Hi, we're bidding on a tender from a regional education authority that wants FPV racing quadcopters for its colleges' flying league. It's about 400 a year, renewed one year at a time, so I don't want money sunk in tooling. Aim for $400 in parts and labour, with a pack but without radio, goggles or recording camera. They choose on price, and they want bought-in parts to be ordinary trade items they can reorder anywhere.

The league class is 280 mm between diagonal motors. The colleges already stock 5 inch two-blade props (5 mm bore, 6 mm hub) and four-cell 14.8 V, 1100 mAh, 45C packs, 96 x 29 x 22 mm with XT60 plugs. Flight boards go on the usual 30.5 mm square of M3 holes. Besides the pilot's camera it carries their recording camera: 40 g, 47 x 33 x 17 mm plus 3.5 mm of lens, with a 1/4-20 socket underneath. Keep it under 700 g ready to fly, with thrust at least 2.5 times its weight and six minutes of easy flying per pack. On a fast lap the thrust tips 20 to 30 degrees forward, and the recorded picture should then be within 10 degrees of level. They fly in dry weather, off grass up to 50 mm high. Ready to fly, it has to go in a 400 x 320 x 140 mm locker whichever way the props stop.

Students will drop it from 1.5 m on to grass. The recording camera should survive that, and a student should be able to change a broken arm, motor and all, in 20 minutes with hand tools and no soldering. We have a lathe, a mill, a router, printers and an assembly bench, and the usual outside firms for moulding, sheet metal, castings, springs, anodising, die cutting and circuit boards.

# The design

**What the league asks of the frame**

At 630 g the craft weighs 6.2 N. Thrust of 2.5 times that means at least 3.9 N from each rotor. I design the structure for 5 N, which a fresh pack may give.

The drop is far harsher. If grass and frame give 30 mm, a 1.5 m fall is 1500/30 = 50 g. That is 309 N on the whole craft and 20 N on the recording camera.

**Placing four 5 inch propellers**

A square layout with a 280 mm diagonal has its motors 198 mm apart. With one diagonal pair of blades fore and aft and the other across, it is about 323 x 325 mm, too much for the locker unless the craft is turned at an angle. A long, narrow layout fits, but its discs reach to 15 mm from the centre line, over the decks and camera.

I choose a wide layout: 232 mm across and 158 mm fore and aft. The diagonal is 281 mm. Front and rear blade tips pass 33 mm apart in plan, and the discs stay 52 mm from the centre line, clear of the pack.

**Leaning the rotors instead of the body**

With upright rotors, the 208 mm body must tip as far as the thrust does, and it shows the air its top. I lean the rotors 10° forward, so the body tips 10° less. The price is a hover with the nose 10° up.

Tilted slots in the arms could give this lean, but one side of each arm would sit 27 x tan 10° = 4.8 mm higher, so its two plates would differ. Instead the motor plate is level and a pair of milled aluminium wedges makes the angle. All eight side plates stay alike. Two unequal pins on each wedge set it one way only.

**Arms that lift the blades out of the grass**

With flat arms on the bottom deck, the leaning discs would come down to about 20 mm above the ground. The arms therefore rise 15° and carry the motor plate 48 mm above the deck. The lowest blade tip then passes about 66 mm up.

Each arm is two 1.5 mm plates on edge, 27 mm apart inside and about 21 mm deep. A flat plate of the same section, 30 x 2.1 mm, has 30 x 2.1²/6 = 22 mm³ to resist bending. The pair has about 165 mm³ even at the tie slot near the root. Full thrust there gives 5 x 66/165 = 2 MPa. The lightening slots lie near mid-depth, where bending stress is low. The space between the plates holds the speed controller.

**Laminate at a tender price**

Carbon laminate is the stiffer choice, but it costs several times as much. It also conducts, so it would screen aerials and need insulation at every wire. The deep arms make up for a softer sheet, so the plates are phenolic laminate: 2 mm for decks, cage and motor plates, 1.5 mm for the arms.

At 400 a year, with no tooling money, the plates are routed. The cutter asks for relieved corners in every tab slot and at every tab root. Frame spacers are turned from aluminium bar and anodised. The nose plate, tail bracket and controller cover are printed in PETG, and the pads are die-cut.

**Holding an arm without relying on plate thickness**

Each side plate has a tab in both decks. A square root bar crosses the arm with a tongue in each plate, and two M3 screws pull it toward the bottom deck. It stands 0.3 mm off the deck, so tightening always seats the arm's feet.

If the top deck did nothing, full thrust would load those screws with 5 x 96/12 = 40 N together. An arm therefore stands on its own while the top is off.

**Motors and propellers**

A 1706-size motor of 2300 rpm/V gives 60/(2π x 2300) = 0.00415 N m per amp, so 0.050 N m at its 12 A peak. I estimate 4.3 N of thrust at 27,000 rpm for 8 to 9 A, or about 0.035 N m. The motor drives the propeller directly and carries it on two 3 x 7 x 3 mm bearings. A 20 A speed controller covers the peak.

All four at 12 A draw 48 A. The pack's rating is 1.1 x 45 = 49.5 A.

Propeller nuts are right-hand on the anticlockwise rotors and left-hand on the clockwise ones, so a slipping propeller tightens its nut.

**The recording camera's view and shelter**

The camera sits on a tray tilted 15° up. Added to the rotor lean, that makes it level when the thrust tips 25°. Two laminate hoops, 36 mm apart inside, stand about 6 mm ahead of its lens. The tray is bonded into the hoops, and a rubber pad lies under the camera. A key reaches the tripod screw from below, through windows in both decks.

A tilting mount would suit more speeds, but it adds a joint that a crash can shift. The pilot's camera is fixed level between the decks.

**Boards and leads**

A power board and flight controller stack on nylon spacers over the 30.5 mm holes. Each speed controller has its own fuse and a keyed XT30 plug. The 5 V outlets for the transmitter and the pilot's camera are two-way JST PH sockets with pins 2 mm apart, a kind used nowhere else on the craft, and their leads match. The motor-signal plugs are two-way JST SH, with 1 mm between contacts, so a student who changes an arm can't push one on to 5 V. The battery lead passes the top deck in a rubber grommet, with a tie below it to take a pull. The receiver's aerials lie along an insulating bar at the tail.

**Building and changing an arm**

Arms are built and soldered on the bench. The stack, receiver and pilot's camera go on the bottom deck first, then the arms, then the top deck with the cage and transmitter on it.

To change an arm, take off the pack, unplug the transmitter and unscrew the aerial bar. Eight screws free the top deck, and the battery plug passes its slot once the grommet is out. Two root screws, one power plug and one signal plug then free the arm.

**Against the brief**

The model below still lacks one change that I call for here: the tail bracket with its aerial bar must be put right before release.

- Class: met, 281 mm.
- Mass: met on an estimated 630 g, against 700 g; to be weighed.
- Locker: met, 359 x 283 x 124 mm over blades and antenna, in 400 x 320 x 140 mm.
- Thrust: met on estimate, 4 x 4.3/6.2 = 2.8 times the weight; to be tested.
- Six minutes: 80% of 16.3 Wh at an estimated 115 W hover gives 6.8 minutes; to be tested. Racing shortens it sharply.
- Recorded picture: met, 5° up to 5° down where 10° is allowed. The pilot's camera looks 10 to 20° down at those angles, so it has a wide 2.8 mm lens. On a 1/3 inch sensor, 3.6 mm high, that sees atan(1.8/2.8) = 33° above its axis and keeps the horizon in view.
- Grass: met, about 66 mm under the lowest blade tip for grass of 50 mm.
- Props, pack, camera and 30.5 mm holes: met. Over a 6 mm hub and its washer the 5 mm stud leaves the nut 12 - 6 - 1.3 = 4.7 mm. Pad and straps are drawn round the 96 x 29 x 22 mm pack, the 33 mm wide camera has 36 mm between the hoops, and the boards' M3 holes are 3.2 mm.
- Trade parts: missed at the transmitter, whose long 17 mm antenna socket narrows the choice of makes. The other bought parts are ordinary, but the two circuit boards are our own. Deck, bracket, washer, nut and the antenna's thread need only 2 + 2.5 + 0.5 + 2 + 4.5 = 11.5 mm of socket; the rest lifts the antenna's nut over the bracket. The tail bracket must be cut back round that nut, and the aerial bar behind it moved away, until a socket of ordinary length serves. The bar's new place and the cut bracket's stiffness have to be worked out. Will the colleges accept the boards as spares from us?
- Dry weather: met. Motors and boards are open, so rain is excluded.
- Camera in a drop: to be tested. If the 1 mm pad is squeezed flat at the tray's front edge and the camera turns about its tripod screw, the lens sinks 1 x 31.5/26 = 1.2 mm. The front crossbar therefore lies about 2.1 mm under the lens barrel; 2 mm higher, it would leave only 0.2 mm and the lens would strike it.
- Arm change: no soldering, met; 20 minutes to be tested. A drop on one arm tip gives about 309 x 79/165 = 148 MPa, so expect broken arms.
- $400: not costed. Phenolic sheet, routing, printing and one common side plate serve it. Parts and labour must be priced before we bid.

One more caution. M3 screws at 0.5 N m press the spacer ends into the laminate at about 136 MPa, so that torque needs a test.

design.py (build123d, millimetres) builds the pieces and their assembly, and ends with product, the parts list, where each made piece names the folder of its shop programs. Its other words: bodies: what moves as one, the first standing still; joins: how the copies of a body hold; joints: a tree, each at 0 in the pose drawn; cables: drawn only; order: each copy with the way it comes from, and how far; show: about six seconds of the product at work; yearly: how many are made in a year; spec: the ratings, loads, sizes and flows of such a product; drives: what moves each axis; tools: tool points with their payload; balances: it walks, flies, swims or balances. Part 1 of 2:

FILE: design.py
"""FPV racing quadcopter, 280 mm class: two decks, four box arms, rotors that lean forward.

+x is the craft's left, the nose points to -y. Heights named _H count from the bottom deck's upper face.
On an arm, u runs outward from the rotor's axis and n across it.
"""
import math

from build123d import *


# Laminate, screws and routing
PLATE = 2.0
THIN_PLATE = 1.5
TAB_PLAY = 0.2  # screws hold the side plates and hoops; epoxy fills this play at the motor plates, the tray and the camera plate
TAB_LEAD = 0.3  # on tabs and at the mouths of the decks' slots
SLOT_RELIEF = 0.65  # radius in the corners of slots
TAB_RELIEF = 0.85  # radius at the roots of tabs
M3_CLEAR, M3_FREE, M2_CLEAR = 3.2, 3.4, 2.2
WASHER_D, WASHER_T, HEAD_T = 7, 0.5, 1.65
TAPPING_CLEAR, TAPPING_PILOT = 2.4, 1.9
TAPE, PAD_R = 1.0, 1

# Rotor axes
ROTOR_X, ROTOR_Y = 116, 79
SWEEP = 12
TILT = 10

# Decks
DECK_Z = WASHER_T + HEAD_T + PLATE
DECK_GAP = 34
TOP_H = DECK_GAP + PLATE
NOSE_Y, TAIL_Y = -117, 90.5
BODY_HALF, TAIL_HALF = 23.5, 22
NOSE_NOTCH = (5, 2)
WAIST_Y = 20
SHOULDER_U = -78
SHOULDER_OUT, SHOULDER_IN = 19.5, 21.5
POST_X, NOSE_POST_Y, TAIL_POST_Y, ARM_POST_U = 17, -110, 83.5, -90
BLIND_TAB, BLIND_POCKET = 1.25, 1.5  # tabs end inside the top deck
BOTTOM_WINDOWS = [(-82.5, 19, 15), (-59, 15, 19), (68, 15, 16)]  # y, width, length
TOP_WINDOWS = [(-45, 14, 14), (-77.5, 21, 15)]  # a key reaches the tripod screw through both decks' front windows
PIGTAIL_SLOT = (21, 10)  # the XT60 plug passes it when the deck is lifted off
GROMMET_WALL, GROMMET_LIP, GROMMET_T = 2, 1.2, 1

# Spacers
SPACER_D = 5
SPACER_THREAD, SPACER_DRILL, M3_CORE = 7.5, 9.5, 2.5
SPACER_CHAMFER = 0.3
SQUARE_BAR, BAR_FACE_D, BAR_LEAD_ANGLE = 6.35, 5.8, 30  # 1/4 inch bar with a turned lead-in at each end

# Arms
ARM_INSIDE = 27
ARM_HALF = ARM_INSIDE / 2 + THIN_PLATE
TIP_U, ROOT_U = 13, -96
ARM_TOP_H, ARM_FOOT_H = 51.5, 33
KNEE_TOP_U, KNEE_LOW_U, HEEL_U = -15, -9, -69
ARM_RISE, BELLY_RISE = 15, 16.5
FOOT_R = 9
ARM_SCREWS = [(-4, 38), (-41.5, 33), (-75, 16.5)]
ROOT_TAB_U, ROOT_TAB = -87.5, 10
ROOT_BAR_U, ROOT_SCREW_N, TONGUE_STEP = -84, 9, 4
ROOT_DRAW = 0.3  # the root bar stays this far off the deck, so that its screws pull the side plates' feet down at any tolerance
ROOT_SHOULDERS = ARM_INSIDE - TAB_PLAY
TIE_SLOTS, TIE_SLOT = [(-14, 35.8), (-62.5, 21.5)], (7.5, 1.4)
FEATHER = [(8.7, 1.5), (10.7, 2.8), (16.3, 3.4)]
QUILL_AT, QUILL = 15.2, (3.8, 1.4)
MOTOR_PLATE_H, MOTOR_TAB = 48, 12
MOTOR_PLATE_MARK = 3  # the cut corner lies to the left: aft under an anticlockwise rotor, forward under a clockwise one

# Motor, 1706 size; heights count from its seat
MOTOR_D = 21
MOTOR_HOLES = (12, 16)  # the standard M2 pattern of small outrunners
HOLE_ANGLE = 45
CLIP_ROOM = 6.4
WEDGE_T = 2.7  # at the middle of both wedges, over and under the motor plate
WEDGE_SLOT, WEDGE_PIN_X, WEDGE_PIN_H, WEDGE_PIN_LEAD, WEDGE_PIN_PLAY = 2.4, 7.5, 0.9, 0.25, 0.1
WEDGE_PINS = [(WEDGE_PIN_X, 3), (-WEDGE_PIN_X, 2.4)]  # place and diameter; unequal, so that a wedge seats one way only
SEAT = PLATE / 2 / math.cos(math.radians(TILT)) + WEDGE_T
BASE_T, TUBE_D, TUBE_TOP = 3, 8.6, 12.5
SHAFT_D, BEARING_D, BEARING_W = 3, 7, 3  # 683 bearings
BEARINGS_AT = (1.2, TUBE_TOP - BEARING_W)
STATOR_D, STATOR_AT, STATOR_T, TEETH, MAGNETS = 17, 5.3, 6, 12, 14
TOOTH_W, COIL_BUILD = 1.6, 0.6
SLEEVE_AT, SLEEVE_TOP, SLEEVE_WALL, MAGNET_T = 3.4, 12, 0.9, 0.9
BELL_EDGE, BELL_TOP, BELL_WINDOWS = 13.6, 16.5, 5
PROP_SEAT, KNURLS = BELL_TOP + 3, 18  # the raised seat is flat and knurled
STUD_D, STUD_TOP = 5, PROP_SEAT + 12  # M5 x 12, the standard propeller shaft, for hubs of 5.5 to 8

# Propeller, 5 x 3 inch
PROP_R, PROP_PITCH, ROOT_ANGLE = 63.5, 76, 20  # the twist that makes the blades lift
HUB_D, HUB_T = 13, 6
BLADE = [(5, 5.6, 2), (12, 5.8, 1.5), (22, 6, 1), (35, 6, 0.75), (48, 5.4, 0.6), (58, 4.2, 0.5), (PROP_R, 2, 0.3)]  # radius, chord, thickness
CAMBER, TRAILING_EDGE = 0.04, 0.12
PROP_WASHER_D, PROP_WASHER_BORE, PROP_WASHER_T, PROP_WASHER_EDGE = 13.5, 5.2, 1.3, 0.7
NUT_D, NUT_L, NUT_TIP_R = 9.4, 11.6, 1.7
NUT_THREAD, NUT_DRILL, M5_CORE = 6.9, 8.2, 4.2  # a bottoming tap leaves 5.7 of full thread, and the stud enters 4.7
TOMMY_D, TOMMY_AT = 1.5, 7.3

# Speed controller
ESC = (31, 25, 6.5)
ESC_U, ESC_H = -45.2, 39.8  # its outer upper edge
ESC_SLEEVES, ESC_SLEEVE_L, ESC_SLEEVE_Z = 5, 5, -2.5  # the pitch, length and height of the sleeves on its three motor leads
ESC_TAPE = (22, 5, 1.5)  # the side plates squeeze it by a third

# Camera cage; its outlines are (distance ahead of the centre, height)
CAGE_INSIDE = 36
HOOP = [(29, TOP_H, 0), (42, 56, 30), (61, 69.5, 30), (84, 70, 15), (92, 72.5, 15), (104, 70.8, 12), (113, 57, 20), (110.5, 44.5, 8), (104, TOP_H, 0)]  # with corner radius
HOOP_WINDOWS = [
    [(53, 58.5), (68, 61.5), (93, 63.8), (73, 51)],
    [(78.5, 49.3), (101, 64.5), (103, 57), (102, 51), (89, 46.7)],
    [(36, 43), (46, 53), (53, 55), (68.5, 48.7), (61, 43.8)],
    [(63, 42), (74, 47), (84, 42)],
]
HOOP_SLOT = [(101.8, 67.6), (106.3, 61.5), (107.4, 54.8)]
HOOP_BOSS_R = 4
CAGE_BARS = [(70, 69), (106, 45.5)]  # the front one clears the lens even when the camera's pad is squeezed flat
CLEAT_AT, CLEAT_H, CLEAT_SCREW_X = 66, DECK_GAP - SQUARE_BAR / 2, 5  # screwed under the top deck; the hoops' lugs are screwed to its ends
HOOP_TABS, HOOP_TAB, HOOP_LUG = (40, 95), 8, 8
CAMERA_TILT, CAMERA_Y, CAMERA_H = 15, -57, 36.7  # the recording camera's lower rear edge
CAMERA = (33, 47, 17)
LENS_X, LENS_D = 6.5, 17
TRAY_FROM, TRAY_TO, TRAY_TAB_AT, TRAY_TAB = 13, 45, 33.5, 8
TRIPOD_AT, TRIPOD_D, TRIPOD_PITCH, TRIPOD_DEPTH, TRIPOD_CLEAR = 19, 6.35, 1.27, 6, 6.6  # the camera's 1/4-20 tripod socket
TRIPOD_SCREW_L = 7.9

# Flight camera and nose
FPV_PLATE_Y, FPV_PLATE_W, FPV_TAB = -95.5, 30, 14
FPV_H, FPV_BOARD, FPV_HOLES, FPV_POST = 17.5, 28, 21, 3  # the standard 28 mm board camera
FPV_LENS_D, FPV_LENS_Y = 13, -110
NOSE_W, NOSE_FRONT, NOSE_RIDGE, NOSE_BACK, NOSE_H = 20, -115.5, -108.5, -104, 6.8
NOSE_SCREW_X = 5.5

# Battery
BATTERY = (29, 96, 22)
BATTERY_Y = 21
BATTERY_TOP_H = TOP_H + TAPE + BATTERY[2]
STRAP_YS, STRAP_W, STRAP_T = (3.5, 46.5), 13, 1.2
STRAP_TOP_H = BATTERY_TOP_H + 2 * STRAP_T
BUCKLE_X, BUCKLE_BARS, BUCKLE_WIRE = BATTERY[0] / 2 + 2, (6.5, 12.5), 1.5  # on the left; its bars' heights over the deck's underside
BALANCE_X, BALANCE_Y, BALANCE_PLUG = -7.2, 35.5, (12.5, 7, 4.7)
BAND_W, BAND_T = 3, 0.6
PLUG_X, PLUG_Y, PLUG, PLUG_PINS = 5, 55, (16, 11, 8), 7.2  # XT60, each half
PIGTAIL_Y, PIGTAIL_D = 72.5, 3.5  # 14 AWG silicone wire
TIE_W, TIE_T, TIE_HEAD = 2.5, 1, 4

# Tail
BRACKET_W, BRACKET_FRONT, BRACKET_BASE, BRACKET_WALL, BRACKET_H = 43, 79, 2.5, 2, 12.3
RIB_X, RIB_T, RIB_H = 10.5, 4.4, 8.5
WEB_TOP, WEB_T = 23, 1.3
BAR_L, BAR_W, BAR_H = 116, 9, 41.5
SLEEVE_L = 13
SMA_D, SMA_HOLE, SMA_AF, SMA_PITCH = 6.35, 6.5, 8, 0.706  # SMA, 1/4-36
SMA_NUT_T, SMA_WASHER_D, SMA_L, SOCKET_ROOM = 2, 10, 17, 12  # the long socket lifts the antenna's nut over the bracket
STEM_D, STEM_TOP_H, LOBE_R, LOBE_WIRE = 4.5, 106, 20, 0.6
TRANSMITTER = (21, 7, 30)

# Boards
STACK, BOARD_R = 30.5, 2  # the standard board stack
BOARD_T, BOARD_W, POWER_BOARD = 1.6, 36, (37, 63)
VOLTS, MOTOR_KV, MOTOR_AMPS = 14.8, 2300, 12
LOW_SPACER, HIGH_SPACER, STACK_SPACER_D = 3, 8, 6
POWER_H = LOW_SPACER
CONTROL_H = POWER_H + BOARD_T + HIGH_SPACER
COVER_H, COVER_WALL, SKIRT_H, SKIRT_L = 22, 2, 9.5, 20
BATTERY_PADS, BATTERY_PAD_D = [(-3.2, 22), (3.2, 22)], 3
XT30, XT30_PINS, XT30_HOLE = (5.2, 10.2), 5, 1.8  # the speed controllers' plugs
XT30_SOCKET_H, XT30_NOSE, XT30_PLUG_H, XT30_CUPS = 4, 5.7, 10, 3.5
XT30_WALL, XT30_GRIP = 0.7, 0.02
ESC_SOCKET_X, ESC_SOCKET_Y = 14.8, 25  # in the power board's corners, clear of the flight controller and its cover
CONTROL_PLUG_X, VIDEO_PLUG_X = 7.5, 6.5
RECEIVER, RECEIVER_Y = (24, 22, 8), 46

ARMS = {"front right": (-1, -1), "rear right": (-1, 1), "rear left": (1, 1), "front left": (1, -1)}  # signs of x and y
ON_BASE = (Align.CENTER, Align.CENTER, Align.MIN)


def tan(angle):
    return math.tan(math.radians(angle))


def arm_place(side, end):
    """An arm's frame, under its rotor: x outward, z up from the bottom deck."""
    return Pos(side * ROTOR_X, end * ROTOR_Y, DECK_Z) * Rot(0, 0, 90 - side * (90 - end * SWEEP))


def rotor_place(side, end):
    """A rotor's frame in the middle of its motor plate, leaning toward the nose; x points outward."""
    return Pos(side * ROTOR_X, end * ROTOR_Y, DECK_Z + MOTOR_PLATE_H) * Rot(TILT, 0, 0) * Rot(0, 0, 90 - side * 90)


def in_plan(place, u, n):
    """A point of an arm's frame as a place on the decks."""
    spot = place * Pos(u, n)
    return Location((spot.position.X, spot.position.Y), spot.orientation)


POSTS = [(side * POST_X, y) for y in (NOSE_POST_Y, TAIL_POST_Y) for side in (-1, 1)] + [tuple(in_plan(arm_place(*arm), ARM_POST_U, 0).position)[:2] for arm in ARMS.values()]
STACK_HOLES = [(x * STACK / 2, y * STACK / 2) for x in (-1, 1) for y in (-1, 1)]
ROOT_SLOTS = [in_plan(arm_place(*arm), ROOT_TAB_U, way * (ARM_HALF - THIN_PLATE / 2)) for arm in ARMS.values() for way in (-1, 1)]
UPRIGHTS = [(place, ROOT_TAB, THIN_PLATE) for place in ROOT_SLOTS] + [(Location((0, FPV_PLATE_Y)), FPV_TAB, PLATE)]  # place, length and thickness of each tab in a deck
ROOT_SCREWS = [tuple(in_plan(arm_place(*arm), ROOT_BAR_U, way * ROOT_SCREW_N).position)[:2] for arm in ARMS.values() for way in (-1, 1)]
CLEAT_SCREWS = [(side * CLEAT_SCREW_X, -CLEAT_AT) for side in (-1, 1)]
ESC_PADS = {(side, end): [(side * ESC_SOCKET_X, end * (ESC_SOCKET_Y + pole * XT30_PINS / 2)) for pole in (-1, 1)] for side, end in ARMS.values()}  # plus, minus
MOTOR_SCREWS = [tuple(Vector(MOTOR_HOLES[k % 2] / 2, 0).rotate(Axis.Z, HOLE_ANGLE + 90 * k))[:2] for k in range(4)]
FPV_SCREWS = [(side * FPV_HOLES / 2, 0) for side in (-1, 1)]


# Sketches that the plates share

def tab_slot(length, width):
    """A slot for a tab, its corners relieved so that the tab's square edges go in."""
    with BuildSketch() as slot:
        Rectangle(length + TAB_PLAY, width + TAB_PLAY)
        with GridLocations(length + TAB_PLAY - 2 * SLOT_RELIEF, width + TAB_PLAY, 2, 2):
            Circle(SLOT_RELIEF)
    return slot.sketch


def tab(length, height):
    """A tab that stands on the x axis, with a lead-in at its tip."""
    with BuildSketch() as tongue:
        Rectangle(length, height, align=(Align.CENTER, Align.MIN))
        chamfer(tongue.vertices().group_by(Axis.Y)[-1], TAB_LEAD)
    return tongue.sketch


def tab_roots(length):
    """The reliefs that let a plate's shoulders seat beside its tab."""
    with BuildSketch() as roots:
        with GridLocations(length + 2 * TAB_RELIEF, 0, 2, 1):
            Circle(TAB_RELIEF)
    return roots.sketch


def rounded_outline(corners):
    """A polygon through (x, y, corner radius)."""
    with BuildSketch() as outline:
        with BuildLine():
            Polyline([corner[:2] for corner in corners], close=True)
        make_face()
        for x, y, radius in corners:
            if radius:
                fillet(outline.vertices().sort_by_distance((x, y, 0))[0], radius)
    face = outline.sketch.face()
    return face if face.normal_at().Z > 0 else -face


def deck_outline():
    """Both decks: a narrow body with a shoulder over each arm's root, and holes for the standoffs."""
    left_rear = arm_place(1, 1)
    out, inner = (in_plan(left_rear, SHOULDER_U, n).position for n in (SHOULDER_OUT, -SHOULDER_IN))
    half = [(BODY_HALF, NOSE_Y, 7), (BODY_HALF, -out.Y - 7, 9), (out.X, -out.Y, 3), (inner.X, -inner.Y, 5), (BODY_HALF, -WAIST_Y, 12),
            (BODY_HALF, WAIST_Y, 12), (inner.X, inner.Y, 5), (out.X - 1, out.Y - 2, 4), (TAIL_HALF, out.Y + 1, 3), (TAIL_HALF, TAIL_Y, 2)]
    with BuildSketch() as deck:
        add(rounded_outline(half + [(-x, y, r) for x, y, r in reversed(half)]))
        with Locations(POSTS):
            Circle(M3_CLEAR / 2, mode=Mode.SUBTRACT)
    return deck.sketch


def upright_slots():
    """Where the arms' side plates and the flight camera's plate stand in a deck."""
    with BuildSketch() as slots:
        for place, length, width in UPRIGHTS:
            with Locations(place):
                add(tab_slot(length, width))
    return slots.sketch


def slot_mouths():
    """The lead-in along both sides of those slots, where it meets the deck's face."""
    with BuildSketch() as mouths:
        for place, length, width in UPRIGHTS:
            with Locations(place):
                SlotOverall(length, width + TAB_PLAY + 2 * TAB_LEAD)
    return mouths.sketch


def motor_slots(width, angle):
    """Four radial slots that take the motor either way round, and room for its shaft clip."""
    with BuildSketch() as slots:
        Circle(CLIP_ROOM / 2)
        with PolarLocations(sum(MOTOR_HOLES) / 4, 4, angle):
            SlotCenterToCenter((MOTOR_HOLES[1] - MOTOR_HOLES[0]) / 2, width)
    return slots.sketch


# Routed plates

def make_bottom_deck():
    with BuildPart() as deck:
        with BuildSketch():
            add(deck_outline())
            add(upright_slots(), mode=Mode.SUBTRACT)
            for y, width, length in BOTTOM_WINDOWS:
                with Locations((0, y)):
                    RectangleRounded(width, length, 1.5, mode=Mode.SUBTRACT)
            with Locations(STACK_HOLES):
                Circle(M3_CLEAR / 2, mode=Mode.SUBTRACT)
            with Locations((-NOSE_SCREW_X, NOSE_RIDGE), (NOSE_SCREW_X, NOSE_RIDGE)):
                Circle(TAPPING_CLEAR / 2, mode=Mode.SUBTRACT)
            with Locations(ROOT_SCREWS):
                Circle(M3_FREE / 2, mode=Mode.SUBTRACT)
        extrude(amount=PLATE)
        extrude(Plane.XY.offset(PLATE) * slot_mouths(), amount=-2 * TAB_LEAD, taper=45, mode=Mode.SUBTRACT)
    return deck.part


def make_top_deck():
    with BuildPart() as deck:
        with BuildSketch():
            add(deck_outline())
            with Locations((0, NOSE_Y)):
                RectangleRounded(NOSE_NOTCH[0], 2 * NOSE_NOTCH[1], 1.2, mode=Mode.SUBTRACT)
            for y, width, length in TOP_WINDOWS:
                with Locations((0, y)):
                    RectangleRounded(width, length, 2, mode=Mode.SUBTRACT)
            for side in (-1, 1):
                for ahead, length in [(at, HOOP_TAB) for at in HOOP_TABS] + [(CLEAT_AT, HOOP_LUG)]:
                    with Locations(Location((side * (CAGE_INSIDE + PLATE) / 2, -ahead), 90)):
                        add(tab_slot(length, PLATE), mode=Mode.SUBTRACT)
                with Locations([(side * (BATTERY[0] + STRAP_T) / 2, y) for y in STRAP_YS]):
                    SlotCenterToCenter(STRAP_W, STRAP_T + 1, rotation=90, mode=Mode.SUBTRACT)
            with Locations((PLUG_X, PIGTAIL_Y)):
                SlotOverall(*PIGTAIL_SLOT, mode=Mode.SUBTRACT)
            with Locations((0, TAIL_POST_Y)):
                Circle(SMA_HOLE / 2, mode=Mode.SUBTRACT)
            with Locations(CLEAT_SCREWS):
                Circle(M3_FREE / 2, mode=Mode.SUBTRACT)
        extrude(amount=PLATE)
        extrude(upright_slots(), amount=BLIND_POCKET, mode=Mode.SUBTRACT)
        extrude(slot_mouths(), amount=2 * TAB_LEAD, taper=45, mode=Mode.SUBTRACT)
    return deck.part


def make_side_plate():
    shoulder_h = ARM_TOP_H - (KNEE_TOP_U - SHOULDER_U) * tan(ARM_RISE)
    heel_h = ARM_FOOT_H - (KNEE_LOW_U - HEEL_U) * tan(BELLY_RISE)
    tongue = SQUARE_BAR - TONGUE_STEP
    with BuildSketch() as feathers:  # lightening cuts on both sides of the middle screw
        Polygon(*FEATHER[::-1], align=None)
        offset(amount=SLOT_RELIEF)
        with Locations((QUILL_AT, 0)):
            SlotOverall(*QUILL)
        mirror(about=Plane.XZ)
        mirror(about=Plane.YZ)
    with BuildPart() as plate:
        with BuildSketch():
            add(rounded_outline([(ROOT_U, 0, 0), (SHOULDER_U, 0, 0), (SHOULDER_U + 1.5, 7, 8), (HEEL_U, heel_h, 2), (KNEE_LOW_U, ARM_FOOT_H, 10), (TIP_U, ARM_FOOT_H, FOOT_R),
                                 (TIP_U, ARM_TOP_H, 0.5), (KNEE_TOP_U, ARM_TOP_H, 10), (SHOULDER_U + 5, shoulder_h + 5 * tan(ARM_RISE), 1), (SHOULDER_U + 1, DECK_GAP, 2), (ROOT_U, DECK_GAP, 0)]))
            for place, height in ((Location((ROOT_TAB_U, 0), 180), PLATE), (Location((ROOT_TAB_U, DECK_GAP)), BLIND_TAB)):
                with Locations(place):
                    add(tab(ROOT_TAB, height))
                    add(tab_roots(ROOT_TAB), mode=Mode.SUBTRACT)
            with Locations(ARM_SCREWS):
                Circle(M3_CLEAR / 2, mode=Mode.SUBTRACT)
            with Locations((ROOT_BAR_U, ROOT_DRAW + TONGUE_STEP + (tongue + TAB_PLAY) / 2)):  # the root bar's tongue bears on this slot's floor
                add(tab_slot(SQUARE_BAR, tongue), mode=Mode.SUBTRACT)
            with Locations((0, MOTOR_PLATE_H)):
                add(tab_slot(MOTOR_TAB, PLATE), mode=Mode.SUBTRACT)
            with Locations([Location(at, ARM_RISE) for at in TIE_SLOTS]):
                add(tab_slot(*TIE_SLOT), mode=Mode.SUBTRACT)
            with Locations(Location(ARM_SCREWS[1], ARM_RISE)):
                add(feathers.sketch, mode=Mode.SUBTRACT)
        extrude(amount=THIN_PLATE)
    return plate.part


def make_motor_plate():
    """Turned over, it serves the other diagonal's arms. Its larger pin hole always lies to the craft's right."""
    half = ARM_INSIDE / 2
    with BuildPart() as plate:
        with BuildSketch() as outline:
            Rectangle(2 * TIP_U, ARM_INSIDE)
            chamfer(outline.vertices().sort_by_distance((-TIP_U, half, 0))[0], MOTOR_PLATE_MARK)
            fillet(outline.vertices(), 0.5)
            with Locations(Location((0, half)), Location((0, -half), 180)):
                add(tab(MOTOR_TAB, THIN_PLATE))
                add(tab_roots(MOTOR_TAB), mode=Mode.SUBTRACT)
            add(motor_slots(2.8, HOLE_ANGLE + SWEEP), mode=Mode.SUBTRACT)  # wide, as the screws pass at a slant
            for x, d in WEDGE_PINS:  # both wedges' pins, on the line that the rotor leans about
                with Locations(Rot(0, 0, SWEEP) * Pos(x, 0)):
                    Circle((d + WEDGE_PIN_PLAY) / 2, mode=Mode.SUBTRACT)
        extrude(amount=PLATE)
    return plate.part


def make_hoop():
    tray = Location((-CAMERA_Y, CAMERA_H), CAMERA_TILT) * Pos(TRAY_TAB_AT, -TAPE - PLATE / 2)
    with BuildPart() as hoop:
        with BuildSketch():
            add(rounded_outline(HOOP))
            with Locations(CAGE_BARS[0]):
                Circle(HOOP_BOSS_R)
            with Locations([Location((at, TOP_H), 180) for at in HOOP_TABS]):
                add(tab(HOOP_TAB, PLATE))
                add(tab_roots(HOOP_TAB), mode=Mode.SUBTRACT)
            with Locations(Location((CLEAT_AT, TOP_H), 180)):
                add(tab(HOOP_LUG, TOP_H - CLEAT_H + HOOP_LUG / 2))
                add(tab_roots(HOOP_LUG), mode=Mode.SUBTRACT)
            for window in HOOP_WINDOWS:
                add(rounded_outline([(*corner, 0.9) for corner in window]), mode=Mode.SUBTRACT)
            SlotArc(Edge.make_three_point_arc(*HOOP_SLOT), 2.8, mode=Mode.SUBTRACT)
            with Locations(CAGE_BARS):
                Circle(M3_CLEAR / 2, mode=Mode.SUBTRACT)
            with Locations((CLEAT_AT, CLEAT_H)):  # wide, so that the hoop seats on the deck before its screw is tightened
                Circle(M3_FREE / 2, mode=Mode.SUBTRACT)
            with Locations(tray):
                add(tab_slot(TRAY_TAB, PLATE), mode=Mode.SUBTRACT)
        extrude(amount=PLATE)
    return hoop.part


def make_camera_tray():
    with BuildPart() as tray:
        with BuildSketch():
            with Locations((0, -(TRAY_FROM + TRAY_TO) / 2)):
                RectangleRounded(CAGE_INSIDE, TRAY_TO - TRAY_FROM, 2)
            with Locations([Location((side * CAGE_INSIDE / 2, -TRAY_TAB_AT), -side * 90) for side in (-1, 1)]):
                add(tab(TRAY_TAB, PLATE))
                add(tab_roots(TRAY_TAB), mode=Mode.SUBTRACT)
            with Locations((0, -TRIPOD_AT)):
                Circle(TRIPOD_CLEAR / 2, mode=Mode.SUBTRACT)
        extrude(amount=PLATE)
    return tray.part


def make_camera_plate():
    with BuildPart() as plate:
        with BuildSketch():
            with Locations((0, DECK_GAP / 2)):
                RectangleRounded(FPV_PLATE_W, DECK_GAP, 0.5)
            for place, height in ((Location((0, 0), 180), PLATE), (Location((0, DECK_GAP)), BLIND_TAB)):
                with Locations(place):
                    add(tab(FPV_TAB, height))
                    add(tab_roots(FPV_TAB), mode=Mode.SUBTRACT)
            with Locations((0, FPV_H)):
                Circle(FPV_LENS_D / 2 + 0.75, mode=Mode.SUBTRACT)
                with Locations(FPV_SCREWS):
                    Circle(M2_CLEAR / 2, mode=Mode.SUBTRACT)
        extrude(amount=PLATE)
    return plate.part


def make_aerial_bar():
    with BuildPart() as bar:
        with BuildSketch():
            RectangleRounded(BAR_L, BAR_W, 0.5)
            with GridLocations(2 * RIB_X, 0, 2, 1):
                Circle(TAPPING_CLEAR / 2, mode=Mode.SUBTRACT)
        extrude(amount=THIN_PLATE)
    return bar.part


# Turned and milled pieces

def end_holes(length):
    """The section of an M3 hole in each end of a bar that stands on z = 0."""
    point = M3_CORE / 2 / tan(59)
    with BuildSketch(Plane.XZ) as holes:
        Polygon((0, 0), (1.7, 0), (1.5, 0.2), (1.5, SPACER_THREAD), (M3_CORE / 2, SPACER_THREAD), (M3_CORE / 2, SPACER_DRILL), (0, SPACER_DRILL + point), align=None)
        mirror(about=Plane.XZ.offset(-length / 2))
    return holes.sketch


def spacer(length):
    """A round spacer, tapped M3 at both ends."""
    with BuildPart() as post:
        Cylinder(SPACER_D / 2, length, align=ON_BASE)
        chamfer(post.edges().filter_by(GeomType.CIRCLE), SPACER_CHAMFER)
        revolve(end_holes(length), Axis.Z, mode=Mode.SUBTRACT)
    return post.part


def make_deck_standoff():
    return spacer(DECK_GAP)


def make_arm_spacer():
    return spacer(ARM_INSIDE)


def make_cage_bar():
    return spacer(CAGE_INSIDE)


def square_bar(length, screws_from_middle):
    """It stands on z = 0; two M3 holes run through it from the face at -y, which lies toward the deck."""
    cone = (SQUARE_BAR - BAR_FACE_D / 2) * tan(BAR_LEAD_ANGLE)
    with BuildPart() as bar:
        Box(SQUARE_BAR, SQUARE_BAR, length, align=ON_BASE)
        with BuildSketch(Plane.XZ):
            Polygon((0, 0), (BAR_FACE_D / 2, 0), (SQUARE_BAR, cone), (SQUARE_BAR, length - cone), (BAR_FACE_D / 2, length), (0, length), align=None)
        revolve(axis=Axis.Z, mode=Mode.INTERSECT)
        with Locations(Plane.XZ.offset(SQUARE_BAR / 2)):
            with Locations([(0, length / 2 + side * screws_from_middle) for side in (-1, 1)]):
                CounterSinkHole(1.5, 1.7, counter_sink_angle=90)
    return bar.part


def make_root_bar():
    """Its tongues lie in an arm's two side plates, and two screws draw it toward the bottom deck."""
    with BuildPart() as bar:
        add(square_bar(2 * ARM_HALF, ROOT_SCREW_N))
        with Locations([(0, -SQUARE_BAR / 2, z) for z in (0, 2 * ARM_HALF)]):
            Box(2 * SQUARE_BAR, 2 * TONGUE_STEP, 2 * ARM_HALF - ROOT_SHOULDERS, mode=Mode.SUBTRACT)
    return bar.part


def make_cage_cleat():
    with BuildPart() as cleat:
        add(square_bar(CAGE_INSIDE, CLEAT_SCREW_X))
        revolve(end_holes(CAGE_INSIDE), Axis.Z, mode=Mode.SUBTRACT)
    return cleat.part


def make_tilt_wedge():
    """One lies under the motor and one, turned over, under its screws' heads. Two pins set each in the motor plate."""
    on_plate = Plane((0, 0, SEAT)).rotated((TILT, 0, 0)).offset(-PLATE / 2)
    with BuildPart() as wedge:
        Cylinder(MOTOR_D / 2, 2 * WEDGE_T, align=ON_BASE)
        split(bisect_by=on_plate, keep=Keep.BOTTOM)
        extrude(motor_slots(WEDGE_SLOT, HOLE_ANGLE), amount=2 * WEDGE_T, mode=Mode.SUBTRACT)
        with BuildSketch(on_plate):
            for x, d in WEDGE_PINS:
                with Locations((x, 0)):
                    Circle(d / 2)
        extrude(amount=WEDGE_PIN_H)
        chamfer(wedge.edges().group_by(Axis((0, 0, 0), on_plate.z_dir))[-1], WEDGE_PIN_LEAD)
    return wedge.part


def make_prop_washer():
    with BuildPart() as washer:
        Cylinder(PROP_WASHER_D / 2, PROP_WASHER_T, align=ON_BASE)
        chamfer(washer.edges().sort_by(Axis.Z)[-1], PROP_WASHER_EDGE)
        Hole(PROP_WASHER_BORE / 2)
    return washer.part


def nut_flank():
    """The bullet's side as (radius, height): its foot, its middle, and where the round tip begins."""
    tip_from = Vector(0, NUT_L - NUT_TIP_R) + Vector(NUT_TIP_R, 0).rotate(Axis.Z, 30)
    return (NUT_D / 2, 0), (NUT_D / 2 - 0.95, NUT_L / 2), (tip_from.X, tip_from.Y)


def bullet_nut():
    foot, middle, tip_from = nut_flank()
    with BuildPart() as nut:
        with BuildSketch(Plane.XZ):
            with BuildLine():
                ThreePointArc(foot, middle, tip_from)
                RadiusArc(tip_from, (0, NUT_L), -NUT_TIP_R)
                Polyline((0, NUT_L), (0, NUT_DRILL + M5_CORE / 2 / tan(59)), (M5_CORE / 2, NUT_DRILL), (M5_CORE / 2, NUT_THREAD), (STUD_D / 2, NUT_THREAD), (STUD_D / 2, 0.3), (STUD_D / 2 + 0.3, 0), foot)
            make_face()
        revolve(axis=Axis.Z)
        with Locations((0, 0, TOMMY_AT)):
            Cylinder(TOMMY_D / 2, NUT_D, rotation=(0, 90, 0), mode=Mode.SUBTRACT)
    return nut.part


def make_prop_nut_right():
    return bullet_nut()


def make_prop_nut_left():
    """For the clockwise rotors: its thread is left-hand, so that running doesn't undo it."""
    return bullet_nut()


# Printed pieces

def make_nose_plate():
    with BuildPart() as nose:
        with BuildSketch(Plane.YZ):
            Polygon((NOSE_FRONT, 0), (NOSE_BACK, 0), (NOSE_BACK, 1), (NOSE_RIDGE + 0.8, NOSE_H), (NOSE_RIDGE - 0.4, NOSE_H), (NOSE_FRONT, 1), align=None)
        extrude(amount=NOSE_W / 2, both=True)
        with Locations((-NOSE_SCREW_X, NOSE_RIDGE), (NOSE_SCREW_X, NOSE_RIDGE)):
            Cylinder(TAPPING_PILOT / 2, 5, align=ON_BASE, mode=Mode.SUBTRACT)
    return nose.part


def make_tail_bracket():
    wall_y = TAIL_Y - BRACKET_WALL
    with BuildPart() as bracket:
        with BuildSketch(Plane.YZ):
            Polygon((BRACKET_FRONT, 0), (TAIL_Y, 0), (TAIL_Y, BRACKET_H), (wall_y, BRACKET_H), (wall_y, BRACKET_BASE), (BRACKET_FRONT, BRACKET_BASE), align=None)
        extrude(amount=BRACKET_W / 2, both=True)
        fillet(bracket.edges().filter_by(Axis.Z).group_by(Axis.Y)[0], 2)
        with BuildSketch(Plane.YZ.offset(-RIB_X), Plane.YZ.offset(RIB_X)):
            Polygon((BRACKET_FRONT, BRACKET_BASE), (wall_y, BRACKET_BASE), (wall_y, RIB_H), (wall_y - 4, RIB_H), align=None)
        extrude(amount=RIB_T / 2, both=True)
        with BuildSketch(Plane.XZ.offset(-wall_y)):  # the wall's sloping web
            Polygon((-BRACKET_W / 2, BRACKET_BASE), (BRACKET_W / 2, BRACKET_BASE), (WEB_TOP / 2, BRACKET_H), (-WEB_TOP / 2, BRACKET_H), align=None)
        extrude(amount=WEB_T)
        with Locations((-POST_X, TAIL_POST_Y), (POST_X, TAIL_POST_Y)):
            Hole(M3_CLEAR / 2 + 0.1)
        with Locations((0, TAIL_POST_Y)):
            Hole(SMA_HOLE / 2 + 0.1)
        with Locations((0, TAIL_POST_Y, BRACKET_BASE)):  # room for a socket spanner on the SMA nut
            Cylinder(SOCKET_ROOM / 2, BRACKET_H, align=ON_BASE, mode=Mode.SUBTRACT)
        with BuildSketch(Plane.XZ.offset(-TAIL_Y)):
            with Locations((-RIB_X, BAR_H - TOP_H), (RIB_X, BAR_H - TOP_H)):
                Circle(TAPPING_PILOT / 2)
        extrude(amount=6, mode=Mode.SUBTRACT)
    return bracket.part


def make_controller_cover():
    """Printed on its roof: z runs down from there. The left side stays open for the USB plug."""
    inside = BOARD_W + 1
    with BuildPart() as cover:
        with BuildSketch():
            RectangleRounded(inside + 2 * COVER_WALL, inside, 3.5)
        extrude(amount=COVER_WALL)
        with BuildSketch():
            with Locations((-(inside + COVER_WALL) / 2, 0)):
                Rectangle(COVER_WALL, SKIRT_L)
        extrude(amount=COVER_H - SKIRT_H)
        with Locations(STACK_HOLES):
            Cylinder(STACK_SPACER_D / 2, COVER_H - CONTROL_H - BOARD_T, align=ON_BASE)
            Hole(M3_CLEAR / 2 + 0.1)
    return cover.part


# Foam and rubber, cut from self-adhesive sheet

def pad(width, length, thickness=TAPE):
    with BuildPart() as foam:
        with BuildSketch():
            RectangleRounded(width, length, PAD_R)
        extrude(amount=thickness)
    return foam.part


def make_battery_pad():
    return pad(BATTERY[0] - 5, BATTERY[1] - 12)


def make_mounting_pad():
    return pad(RECEIVER[0] - 2, RECEIVER[1] - 2)


def make_camera_pad():
    """The tripod screw presses the camera on to it; the origin is its middle."""
    with BuildPart() as rubber:
        add(pad(CAMERA[0] - 4, TRAY_TO - TRAY_FROM - 2))
        with Locations((0, (TRAY_FROM + TRAY_TO) / 2 - TRIPOD_AT)):
            Hole(TRIPOD_CLEAR / 2)
    return rubber.part


def make_controller_tape():
    return pad(*ESC_TAPE)


# Circuit boards

def board(width, length, wire_holes=()):
    with BuildPart() as laminate:
        with BuildSketch():
            RectangleRounded(width, length, BOARD_R)
            with Locations(STACK_HOLES):
                Circle(M3_CLEAR / 2, mode=Mode.SUBTRACT)
            for at, d in wire_holes:
                with Locations(at):
                    Circle(d / 2, mode=Mode.SUBTRACT)
        extrude(amount=BOARD_T)
    return laminate.part


def make_power_board():
    return board(*POWER_BOARD, [(at, BATTERY_PAD_D) for at in BATTERY_PADS] + [(at, XT30_HOLE) for pads in ESC_PADS.values() for at in pads])


def make_flight_controller():
    return board(BOARD_W, BOARD_W)


# The motor, bought whole

def ring(outer, inner, start, height):
    with BuildPart() as tube:
        with BuildSketch(Plane.XY.offset(start)):
            Circle(outer / 2)
            Circle(inner / 2, mode=Mode.SUBTRACT)
        extrude(amount=height)
    return tube.part


def make_motor_base():
    with BuildPart() as base:
        Cylinder(MOTOR_D / 2, BASE_T, align=ON_BASE)
        chamfer(base.edges().sort_by(Axis.Z)[-1], 0.4)
        with BuildSketch():
            Circle(MOTOR_D / 2 - 1.1)
            Circle(TUBE_D / 2 + 0.8, mode=Mode.SUBTRACT)
            with PolarLocations(0, 2, HOLE_ANGLE, 180):
                Rectangle(MOTOR_D, 4.2, mode=Mode.SUBTRACT)
        extrude(amount=BASE_T, mode=Mode.SUBTRACT)
        with Locations((-MOTOR_D / 2, 0, 0.7)):  # the leads' way out
            Box(5, 6, BASE_T, align=ON_BASE, mode=Mode.SUBTRACT)
        Cylinder(TUBE_D / 2, TUBE_TOP, align=ON_BASE)
        Cylinder(TUBE_D / 2 + 0.5, STATOR_AT - 0.8, align=ON_BASE)
        Hole(BEARING_D / 2 - 0.6)
        Cylinder(BEARING_D / 2, BEARINGS_AT[0] + BEARING_W, align=ON_BASE, mode=Mode.SUBTRACT)
        with Locations((0, 0, BEARINGS_AT[1])):
            Cylinder(BEARING_D / 2, BEARING_W, align=ON_BASE, mode=Mode.SUBTRACT)
        with Locations(MOTOR_SCREWS):
            Hole(1)
    return base.part


def make_motor_stator():
    with BuildPart() as stator:
        with BuildSketch(Plane.XY.offset(STATOR_AT)):
            Circle(STATOR_D / 2)
            Circle(STATOR_D / 2 - 0.5, mode=Mode.SUBTRACT)
            with PolarLocations(STATOR_D / 2, TEETH, 180 / TEETH):
                Rectangle(2, 1, mode=Mode.SUBTRACT)
            with PolarLocations(0, TEETH // 2, 0, 180):
                Rectangle(STATOR_D - 0.6, TOOTH_W)
            Circle(TUBE_D / 2 + 0.9)
            Circle(TUBE_D / 2, mode=Mode.SUBTRACT)
        extrude(amount=STATOR_T)
    return stator.part


def make_motor_winding():
    """Twelve coils and the ring of wire that links them."""
    inner, length = TUBE_D / 2 + 1.1, 2.3
    with BuildPart() as coil:
        with BuildSketch(Plane.YZ.offset(inner)):
            with Locations((0, STATOR_AT + STATOR_T / 2)):
                RectangleRounded(TOOTH_W + 2 * COIL_BUILD, STATOR_T + 2 * COIL_BUILD + 0.6, 1.2)
                Rectangle(TOOTH_W, STATOR_T, mode=Mode.SUBTRACT)
        extrude(amount=length)
    with BuildPart() as winding:
        add(ring(2 * inner + 2.6, 2 * inner + 0.6, BASE_T + 0.7, 1))
        with PolarLocations(0, TEETH):
            add(coil.part)
    return winding.part


def make_motor_magnets():
    """The steel sleeve with its fourteen curved N42SH magnets."""
    bore = MOTOR_D - 2 * SLEEVE_WALL
    with BuildPart() as sleeve:
        with BuildSketch(Plane.XY.offset(STATOR_AT - 0.3)):
            Circle(bore / 2)
            Circle(bore / 2 - MAGNET_T, mode=Mode.SUBTRACT)
            with PolarLocations(bore / 2, MAGNETS):
                Rectangle(4, 0.8, mode=Mode.SUBTRACT)
        extrude(amount=STATOR_T + 0.6)
        add(ring(MOTOR_D, bore, SLEEVE_AT, SLEEVE_TOP - SLEEVE_AT))
    return sleeve.part


def make_motor_bell():
    rim, seat = MOTOR_D / 2, HUB_D / 2
    with BuildPart() as bell:
        with BuildSketch(Plane.XZ) as section:
            Polygon((rim - 1, SLEEVE_TOP), (rim, SLEEVE_TOP), (rim, BELL_EDGE + 1.7), (seat, BELL_TOP - 0.6), (seat, PROP_SEAT), (STUD_D / 2, PROP_SEAT),
                    (STUD_D / 2, STUD_TOP - 0.5), (STUD_D / 2 - 0.5, STUD_TOP), (0, STUD_TOP), (0, BELL_TOP + 2), (SHAFT_D / 2, BELL_TOP + 2), (SHAFT_D / 2, TUBE_TOP),
                    (SHAFT_D / 2 + 0.6, TUBE_TOP), (SHAFT_D / 2 + 1.6, BELL_EDGE + 0.9), (rim - 2, BELL_EDGE + 0.6), (rim - 1, BELL_EDGE - 0.3), align=None)
            fillet(section.vertices().sort_by_distance((rim, BELL_EDGE + 1.7))[0], 2.6)
        revolve(axis=Axis.Z)
        with BuildSketch(Plane.XY.offset(SLEEVE_TOP + 0.7)):
            with PolarLocations(rim - 1, BELL_WINDOWS, 20):
                RectangleRounded(5.6, 7.6, 2.2)
        extrude(amount=BELL_TOP, mode=Mode.SUBTRACT)
        with BuildSketch(Plane.XY.offset(PROP_SEAT)):  # the knurl that grips the propeller's hub
            with PolarLocations(seat - 1, KNURLS):
                Rectangle(4, 0.5)
        extrude(amount=-0.2, mode=Mode.SUBTRACT)
    return bell.part


def make_motor_shaft():
    with BuildPart() as shaft:
        with Locations((0, 0, -0.4)):
            Cylinder(SHAFT_D / 2, BELL_TOP + 2.4, align=ON_BASE)
        add(ring(SHAFT_D + 1, 2.3, BEARINGS_AT[0] - 0.6, 0.6), mode=Mode.SUBTRACT)
    return shaft.part


def make_motor_clip():
    with BuildPart() as clip:
        add(ring(5, 2.3, BEARINGS_AT[0] - 0.6, 0.6))
        Box(5, 1.9, 4, align=(Align.MIN, Align.CENTER, Align.CENTER), mode=Mode.SUBTRACT)
    return clip.part


def make_motor_outer_ring():
    return ring(BEARING_D, 5.2, 0, BEARING_W)


def make_motor_inner_ring():
    return ring(5.1, SHAFT_D, 0, BEARING_W)


# The propellers, bought balanced

def blade_section(radius, chord, thickness, hand):
    """A NACA four-digit aerofoil: round nose, thin tail. The leading edge is the higher one."""
    def skin(x, side):
        half = 5 * thickness * (0.2969 * math.sqrt(x) - 0.126 * x - 0.3516 * x**2 + 0.2843 * x**3 - 0.1036 * x**4) + x * TRAILING_EDGE / 2
        spot = Vector((0.5 - x) * chord, 4 * CAMBER * chord * x * (1 - x) + side * half).rotate(Axis.Z, angle)
        return hand * spot.X, HUB_T / 2 + spot.Y

    angle = min(math.degrees(math.atan(PROP_PITCH / (2 * math.pi * radius))), ROOT_ANGLE)
    stations = (0.03, 0.12, 0.3, 0.6, 1)
    with BuildSketch(Plane.YZ.offset(radius)) as section:
        with BuildLine():
            outline = Spline(*[skin(x, 1) for x in reversed(stations)], skin(0, 0), *[skin(x, -1) for x in stations])
            Line(outline @ 1, outline @ 0)
        make_face()
    return section.sketch


def propeller(hand):
    """hand 1 lifts when it turns anticlockwise from above, -1 clockwise: 4.3 N at 27,000 rpm."""
    with BuildPart() as blade:
        loft([blade_section(*station, hand) for station in BLADE])
    with BuildPart() as prop:
        Cylinder(HUB_D / 2, HUB_T, align=ON_BASE)
        with PolarLocations(0, 2):
            add(blade.part)
        Hole(STUD_D / 2 + 0.05)
        Cone(STUD_D / 2 + 0.35, STUD_D / 2, 0.35, align=ON_BASE, mode=Mode.SUBTRACT)
    return prop.part


def make_propeller_ccw():
    return propeller(1)


def make_propeller_cw():
    return propeller(-1)


# Other bought units

def make_speed_controller():
    """In its shrink sleeve; the origin is its outer upper edge."""
    length, width, height = ESC
    with BuildPart() as esc:
        Box(length, width, height, align=(Align.MAX, Align.CENTER, Align.MAX))
        fillet(esc.edges().filter_by(Axis.Y), 1.5)
        with BuildSketch():  # the capacitors' hump
            with Locations((6.5 - length, 0)):
                RectangleRounded(10, width - 3, 1.5)
        extrude(amount=1.3, taper=30)
        with BuildSketch():  # the heat-sink plate
            with Locations((-10, 0)):
                RectangleRounded(15, width - 2, 1)
        extrude(amount=0.6, taper=30)
        with BuildSketch(Plane.YZ.offset(-1)):
            with Locations([(j * ESC_SLEEVES, ESC_SLEEVE_Z) for j in (-1, 0, 1)]):
                Circle(1.4)
        extrude(amount=ESC_SLEEVE_L + 1)
    return esc.part


def xt30_shell(inset=0):
    """Two cut corners at the minus pole, toward +y, key the pair."""
    with BuildSketch() as shell:
        Rectangle(XT30[0] - 2 * inset, XT30[1] - 2 * inset)
        chamfer(shell.vertices().group_by(Axis.Y)[-1], 1.5 - inset / 2)
    return shell.sketch


def make_controller_socket():
    """XT30, upright on the board; its pins pass through."""
    with BuildPart() as socket:
        extrude(xt30_shell(), amount=XT30_SOCKET_H)
        extrude(xt30_shell(XT30_WALL - XT30_GRIP), amount=XT30_SOCKET_H + XT30_NOSE)
        with BuildSketch():
            with GridLocations(0, XT30_PINS, 1, 2):
                Circle(XT30_HOLE / 2 - 0.1)
        extrude(amount=-BOARD_T - 0.8)
    return socket.part


def make_controller_plug():
    """XT30, with sleeves over its solder cups; z = 0 is its mouth."""
    with BuildPart() as plug:
        extrude(xt30_shell(), amount=XT30_PLUG_H)
        extrude(xt30_shell(XT30_WALL), amount=XT30_NOSE, mode=Mode.SUBTRACT)
        with BuildSketch(Plane.XY.offset(XT30_PLUG_H)):
            with GridLocations(0, XT30_PINS, 1, 2):
                Circle(1.5)
        extrude(amount=XT30_CUPS)
    return plug.part


def make_battery():
    with BuildPart() as pack:
        Box(*BATTERY, align=ON_BASE)
        fillet(pack.edges().filter_by(Axis.X), 5)
        fillet(pack.faces().filter_by(Axis.X).edges(), 2)
    return pack.part


def make_battery_strap():
    """Sewn to the buckle's lower bar; round deck and pack, through the buckle, and pulled back over itself."""
    half, height = BATTERY[0] / 2, BATTERY[2] + TAPE + PLATE
    low, high = BUCKLE_BARS
    loop, tail = STRAP_T, 2 * STRAP_T
    with BuildPart() as strap:
        with BuildSketch(Plane.XZ):
            add(rounded_outline([(-half - loop, -loop, loop), (half + loop, -loop, loop), (half + loop, height + loop, 2 + loop), (-half - loop, height + loop, 2 + loop)]))
            add(rounded_outline([(3 - half, high, 0), (half + tail, high, 0), (half + tail, height + tail, 2 + tail), (3 - half, height + tail, 0)]))
            add(rounded_outline([(-half, 0, 0), (half, 0, 0), (half, height, 2), (-half, height, 2)]), mode=Mode.SUBTRACT)
            with Locations((BUCKLE_X, (low + high) / 2)):
                Rectangle(6, high - low, mode=Mode.SUBTRACT)
            with Locations((BUCKLE_X, low), (BUCKLE_X, high)):
                Circle(BUCKLE_WIRE / 2 + STRAP_T)
                Circle(BUCKLE_WIRE / 2, mode=Mode.SUBTRACT)
        extrude(amount=STRAP_W / 2, both=True)
    return strap.part


def make_strap_buckle():
    low, high = BUCKLE_BARS
    with BuildPart() as buckle:
        with BuildSketch(Plane.YZ.offset(BUCKLE_X), mode=Mode.PRIVATE) as loop:
            with Locations((0, (low + high) / 2)):
                RectangleRounded(STRAP_W + 3.5, high - low, BUCKLE_WIRE)
        with BuildSketch(Plane.XZ):
            with Locations((BUCKLE_X, low)):
                Circle(BUCKLE_WIRE / 2)
        sweep(path=loop.sketch.wire())
    return buckle.part


def xt60(way):
    """Half of an XT60 pair: its keyed shell runs from the mating face along y."""
    width, length, height = PLUG
    with BuildPart() as plug:
        with BuildSketch(Plane.XZ) as face:
            Rectangle(width, height, align=(Align.CENTER, Align.MIN))
            chamfer(face.vertices().group_by(Axis.X)[-1], 2)
        extrude(amount=-way * length)
        with Locations([(0, way * y, height) for y in (5, 7, 9)]):
            Box(width - 6, 0.8, 0.8, mode=Mode.SUBTRACT)
        with BuildSketch(Plane.XZ):
            with Locations((-PLUG_PINS / 2, height / 2), (PLUG_PINS / 2, height / 2)):
                Circle(1.75)
        extrude(amount=6, mode=Mode.ADD if way > 0 else Mode.SUBTRACT)
    return plug.part


def make_battery_socket():
    return xt60(-1)


def make_power_plug():
    return xt60(1)


def make_lead_grommet():
    with BuildPart() as grommet:
        with BuildSketch(Plane.XY.offset(-GROMMET_T), Plane.XY.offset(PLATE)):
            SlotOverall(*(size + 2 * GROMMET_LIP for size in PIGTAIL_SLOT))
        extrude(amount=GROMMET_T)
        with BuildSketch():
            SlotOverall(*PIGTAIL_SLOT)
        extrude(amount=PLATE)
        with BuildSketch():
            SlotOverall(*(size - 2 * GROMMET_WALL for size in PIGTAIL_SLOT))
        extrude(amount=2 * PLATE, both=True, mode=Mode.SUBTRACT)
    return grommet.part


def make_lead_tie():
    """Drawn tight round both battery leads; its head stops under the grommet and takes a pull off the board."""
    with BuildPart() as tie:
        with BuildSketch():
            SlotCenterToCenter(PIGTAIL_D, PIGTAIL_D + 2 * TIE_T)
            with Locations((0, -(PIGTAIL_D + TIE_HEAD) / 2)):
                RectangleRounded(TIE_HEAD, TIE_HEAD, 0.5)
            SlotCenterToCenter(PIGTAIL_D, PIGTAIL_D, mode=Mode.SUBTRACT)
        extrude(amount=-TIE_W)
    return tie.part


def make_balance_plug():
    width, length, height = BALANCE_PLUG
    with BuildPart() as plug:
        Box(width, length, height - 0.7, align=ON_BASE)
        with GridLocations(9, 0, 2, 1):
            Box(0.8, length, height, align=ON_BASE)
    return plug.part

def make_lead_band():
    """Stretched round the balance plug and the nearer main lead, it keeps the balance lead out of the propellers."""
    half, height, radius = BALANCE_PLUG[0] / 2, BALANCE_PLUG[2], PIGTAIL_D / 2 + 0.3
    x, z = PLUG_X - PLUG_PINS / 2 - BALANCE_X, STRAP_TOP_H + PLUG[2] / 2 - BATTERY_TOP_H - BAND_T
    inside = rounded_outline([(-half, 0, 0), (half, 0, 0), (x + radius, z - radius, radius), (x + radius, z + radius + 0.3, radius), (-half, height, 0)])
    with BuildPart() as band:
        with BuildSketch(Plane.XZ):
            add(inside)
            offset(amount=BAND_T)
            add(inside, mode=Mode.SUBTRACT)
        extrude(amount=BAND_W / 2, both=True)
    return band.part


def make_recording_camera():
    """The origin is its lower rear edge; it looks along -y."""
    width, length, height = CAMERA
    with BuildPart() as camera:
        Box(width, length, height, align=(Align.CENTER, Align.MAX, Align.MIN))
        fillet(camera.edges(), 2.5)
        with BuildSketch(Plane.XY.offset(height / 2 - 1.2)):  # the seam of its two shells
            with Locations((0, -length / 2)):
                Rectangle(width + 2, length + 2)
                RectangleRounded(width - 0.8, length - 0.8, 2.1, mode=Mode.SUBTRACT)
        extrude(amount=0.5, mode=Mode.SUBTRACT)
        lens = Plane.XZ.offset(length - 3).shift_origin((LENS_X, 3 - length, height / 2))
        with BuildSketch(lens):
            Circle(LENS_D / 2 - 0.1)
        extrude(amount=6.5, taper=3)
        with Locations(lens.offset(6.5)):
            Cone(3.4, 5.2, 1.6, align=(Align.CENTER, Align.CENTER, Align.MAX), mode=Mode.SUBTRACT)
        with BuildSketch(Plane.XY.offset(height)):  # three buttons
            with Locations([(-LENS_X, -y) for y in (10, 18, 26)]):
                Circle(2.2)
        extrude(amount=-0.3, mode=Mode.SUBTRACT)
        with BuildSketch(Plane.XZ):  # USB socket and card slot at the back: it is charged and read where it sits
            with Locations((-7, 11)):
                RectangleRounded(7.5, 3, 0.8)
            with Locations((6, 11)):
                RectangleRounded(11.5, 1.2, 0.4)
        extrude(amount=4, mode=Mode.SUBTRACT)
        with Locations((0, -TRIPOD_AT)):
            Cylinder(TRIPOD_D / 2, TRIPOD_DEPTH, align=ON_BASE, mode=Mode.SUBTRACT)
    return camera.part


def make_recording_lens():
    with BuildPart() as glass:
        Cylinder(3.3, 0.7, align=ON_BASE)
        fillet(glass.edges().sort_by(Axis.Z)[-1], 0.6)
    return glass.part


def make_flight_camera():
    """z = 0 is where its lens holder and two posts meet the plate; the M12 x 0.5 lens looks along +z."""
    reach = FPV_PLATE_Y + PLATE / 2 - FPV_LENS_Y
    with BuildPart() as camera:
        with BuildSketch(Plane.XY.offset(-FPV_POST)):
            RectangleRounded(FPV_BOARD, FPV_BOARD, 1.5)
        extrude(amount=-BOARD_T)
        with Locations((0, 0, -FPV_POST)):
            Box(15, 15, FPV_POST, align=ON_BASE)
            Cylinder(6, FPV_POST + reach, align=ON_BASE)
            with Locations(FPV_SCREWS):
                Cylinder(2, FPV_POST, align=ON_BASE)
        with Locations((0, 0, reach - 4)):
            Cylinder(FPV_LENS_D / 2, 4, align=ON_BASE)
        with Locations((0, 0, reach - 0.8)):
            Cylinder(4.5, 1, align=ON_BASE, mode=Mode.SUBTRACT)
        with Locations((0, 9, -FPV_POST - BOARD_T - 3)):  # its socket
            Box(8, 4, 3, align=ON_BASE)
        with Locations(FPV_SCREWS):
            Hole(1, FPV_POST + BOARD_T)
    return camera.part


def make_flight_lens():
    with BuildPart() as glass:
        Cylinder(4.5, 0.7, align=ON_BASE)
        fillet(glass.edges().sort_by(Axis.Z)[-1], 0.4)
    return glass.part


def make_receiver():
    with BuildPart() as case:
        Box(*RECEIVER, align=ON_BASE)
        fillet(case.edges(), 1)
    return case.part


def make_video_transmitter():
    """It hangs by its SMA socket, whose shoulder is z = 0."""
    with BuildPart() as transmitter:
        with Locations((0, 0, -2)):
            Box(*TRANSMITTER, align=(Align.CENTER, Align.CENTER, Align.MAX))
        fillet(transmitter.edges(), 1)
        with BuildSketch():
            RegularPolygon(SMA_AF / 2, 6, major_radius=False)
        extrude(amount=-2)
        Cylinder(SMA_D / 2, SMA_L, align=ON_BASE)
        chamfer(transmitter.edges().sort_by(Axis.Z)[-1], 0.4)
    return transmitter.part


def nut(across, bore, height):
    with BuildPart() as hexagon:
        with BuildSketch():
            RegularPolygon(across / 2, 6, major_radius=False)
            Circle(bore / 2, mode=Mode.SUBTRACT)
        extrude(amount=height)
    return hexagon.part


def make_stack_nut():
    """ISO 10511 M3, with its nylon insert."""
    with BuildPart() as lock_nut:
        add(nut(5.5, 3, 2.4))
        add(ring(5.2, 3, 2.4, 1.6))
        chamfer(lock_nut.edges().group_by(Axis.Z)[-1].sort_by(SortBy.RADIUS)[-1], 0.4)
    return lock_nut.part


def make_sma_washer():
    return ring(SMA_WASHER_D, SMA_HOLE, 0, WASHER_T)


def make_sma_nut():
    return nut(SMA_AF, SMA_D, SMA_NUT_T)


ANTENNA_H = DECK_GAP + SMA_L - 4.5
STEM_L = STEM_TOP_H - ANTENNA_H


def make_antenna_stem():
    with BuildPart() as stem:
        Cylinder(STEM_D / 2, STEM_L, align=ON_BASE)
        fillet(stem.edges().sort_by(Axis.Z)[-1], 2)
        add(nut(SMA_AF, STEM_D - 1, 7.5))
        Cylinder(SMA_D / 2, 4.5, align=ON_BASE, mode=Mode.SUBTRACT)
    return stem.part


def make_antenna_lobe():
    """One of three wire lobes: out from the screen, up through an arc, and back to the core."""
    start, turn = Vector(STEM_D / 2, 0, -4), Vector(-0.25, 0.7, 0.65).normalized()
    end = Vector(0, 0, -0.3) + turn * 1.1
    low, high = Vector(LOBE_R, 0, -4), turn * LOBE_R
    with BuildPart() as lobe:
        with BuildLine() as wire:
            Line(start, low)
            ThreePointArc(low, (low + high).normalized() * LOBE_R, high)
            Line(high, end)
        for edge in wire.edges():
            with BuildSketch(Plane(edge @ 0, z_dir=edge % 0)):
                Circle(LOBE_WIRE / 2)
            sweep(path=edge)
        with Locations(low, high):
            Sphere(LOBE_WIRE * 0.6)
    return lobe.part


def make_aerial_sleeve():
    """Heat-shrink over the bar's end and the aerial behind it."""
    with BuildPart() as sleeve:
        with BuildSketch(Plane.YZ):
            with Locations((THIN_PLATE / 2, 0)):
                RectangleRounded(THIN_PLATE + 0.8, BAR_W + 0.8, 0.4)
            with Locations((THIN_PLATE + 0.6, 0)):
                Circle(1.1)
                Circle(0.7, mode=Mode.SUBTRACT)
            Rectangle(THIN_PLATE, BAR_W - 0.06, align=(Align.MIN, Align.CENTER), mode=Mode.SUBTRACT)  # shrunk tight
        extrude(amount=SLEEVE_L / 2, both=True)
    return sleeve.part


# Standard parts

def make_button_screw(length):
    """ISO 7380 M3."""
    with BuildPart() as screw:
        with BuildSketch(Plane.XZ):
            with BuildLine():
                Polyline((1.2, HEAD_T), (0, HEAD_T), (0, -length), (1.15, -length), (1.5, 0.35 - length), (1.5, 0), (2.85, 0), (2.85, 0.25))
                RadiusArc((2.85, 0.25), (1.2, HEAD_T), -3)
            make_face()
        revolve(axis=Axis.Z)
        with BuildSketch(Plane.XY.offset(HEAD_T)):
            RegularPolygon(1, 6, major_radius=False)
        extrude(amount=-1.05, mode=Mode.SUBTRACT)
    return screw.part


def make_tripod_screw():
    """Button head, 1/4-20."""
    with BuildPart() as screw:
        with BuildSketch(Plane.XZ):
            with BuildLine():
                Polyline((2.5, 3.35), (0, 3.35), (0, -TRIPOD_SCREW_L), (TRIPOD_D / 2 - 0.8, -TRIPOD_SCREW_L), (TRIPOD_D / 2, 0.8 - TRIPOD_SCREW_L), (TRIPOD_D / 2, 0), (5.55, 0), (5.55, 0.7))
                RadiusArc((5.55, 0.7), (2.5, 3.35), -6)
            make_face()
        revolve(axis=Axis.Z)
        with BuildSketch(Plane.XY.offset(3.35)):
            RegularPolygon(2, 6, major_radius=False)
        extrude(amount=-2.2, mode=Mode.SUBTRACT)
    return screw.part


def make_pan_screw(d, length, head_d, head_t, point):
    """ISO 7045 and tapping screws, with a cross recess."""
    with BuildPart() as screw:
        Cylinder(head_d / 2, head_t, align=ON_BASE)
        fillet(screw.edges().sort_by(Axis.Z)[-1], head_t / 2)
        with BuildSketch(Plane.XZ):
            Polygon((0, -length), (max(d / 2 - point, 0.2), -length), (d / 2, point - length), (d / 2, 0), (0, 0), align=None)
        revolve(axis=Axis.Z)
        with Locations((0, 0, head_t)):
            with PolarLocations(0, 2, 0, 180):
                Box(d, 0.5, head_t, mode=Mode.SUBTRACT)
    return screw.part


# Where the pieces stand

def at(x, y, h):
    return Pos(x, y, DECK_Z + h)


def point(place, x=0, y=0, z=0):
    return (place * Pos(x, y, z)).position


def way(place, x, y, z):
    return list(point(place, x, y, z) - place.position)


FLIP = Rot(180, 0, 0)
ARM_PLACES = [arm_place(*arm) for arm in ARMS.values()]
MOTOR_PLACES = [rotor_place(*arm) * Pos(0, 0, SEAT) for arm in ARMS.values()]
SENSES = [side * end for side, end in ARMS.values()]  # 1 is anticlockwise from above
BLADE_PLACES = [place * Rot(0, 0, 3 + end) for place, (side, end) in zip(MOTOR_PLACES, ARMS.values())]
ESC_PLACES = [place * Pos(ESC_U, 0, ESC_H) * Rot(0, -ARM_RISE, 0) for place in ARM_PLACES]
CAMERA_PLACE = at(0, CAMERA_Y, CAMERA_H) * Rot(-CAMERA_TILT, 0, 0)
FPV_PLACE = at(0, FPV_PLATE_Y + PLATE / 2, FPV_H) * Rot(90, 0, 0)
PLUG_PLACE = at(PLUG_X, PLUG_Y, STRAP_TOP_H)
BALANCE_PLACE = at(BALANCE_X, BALANCE_Y, BATTERY_TOP_H + BAND_T)
SOCKET_PLACES = [at(side * ESC_SOCKET_X, end * ESC_SOCKET_Y, POWER_H + BOARD_T) * Rot(0, 0, 90 - 90 * end) for side, end in ARMS.values()]
PIGTAIL_DOWN_Y = PIGTAIL_Y + 1

# Each M3 screw's seat: z points out of the plate
ARM_SEATS = [arm * Pos(u, side * ARM_HALF, h) * Rot(-side * 90, 0, 0) for arm in ARM_PLACES for side in (-1, 1) for u, h in ARM_SCREWS]
BOTTOM_SEATS = [at(x, y, -PLATE) * FLIP for x, y in POSTS]
TOP_SEATS = [at(x, y, TOP_H) for x, y in POSTS if y != TAIL_POST_Y]
CAGE_SEATS = [at(side * (CAGE_INSIDE / 2 + PLATE), -ahead, h) * Rot(0, side * 90, 0) for side in (-1, 1) for ahead, h in CAGE_BARS]
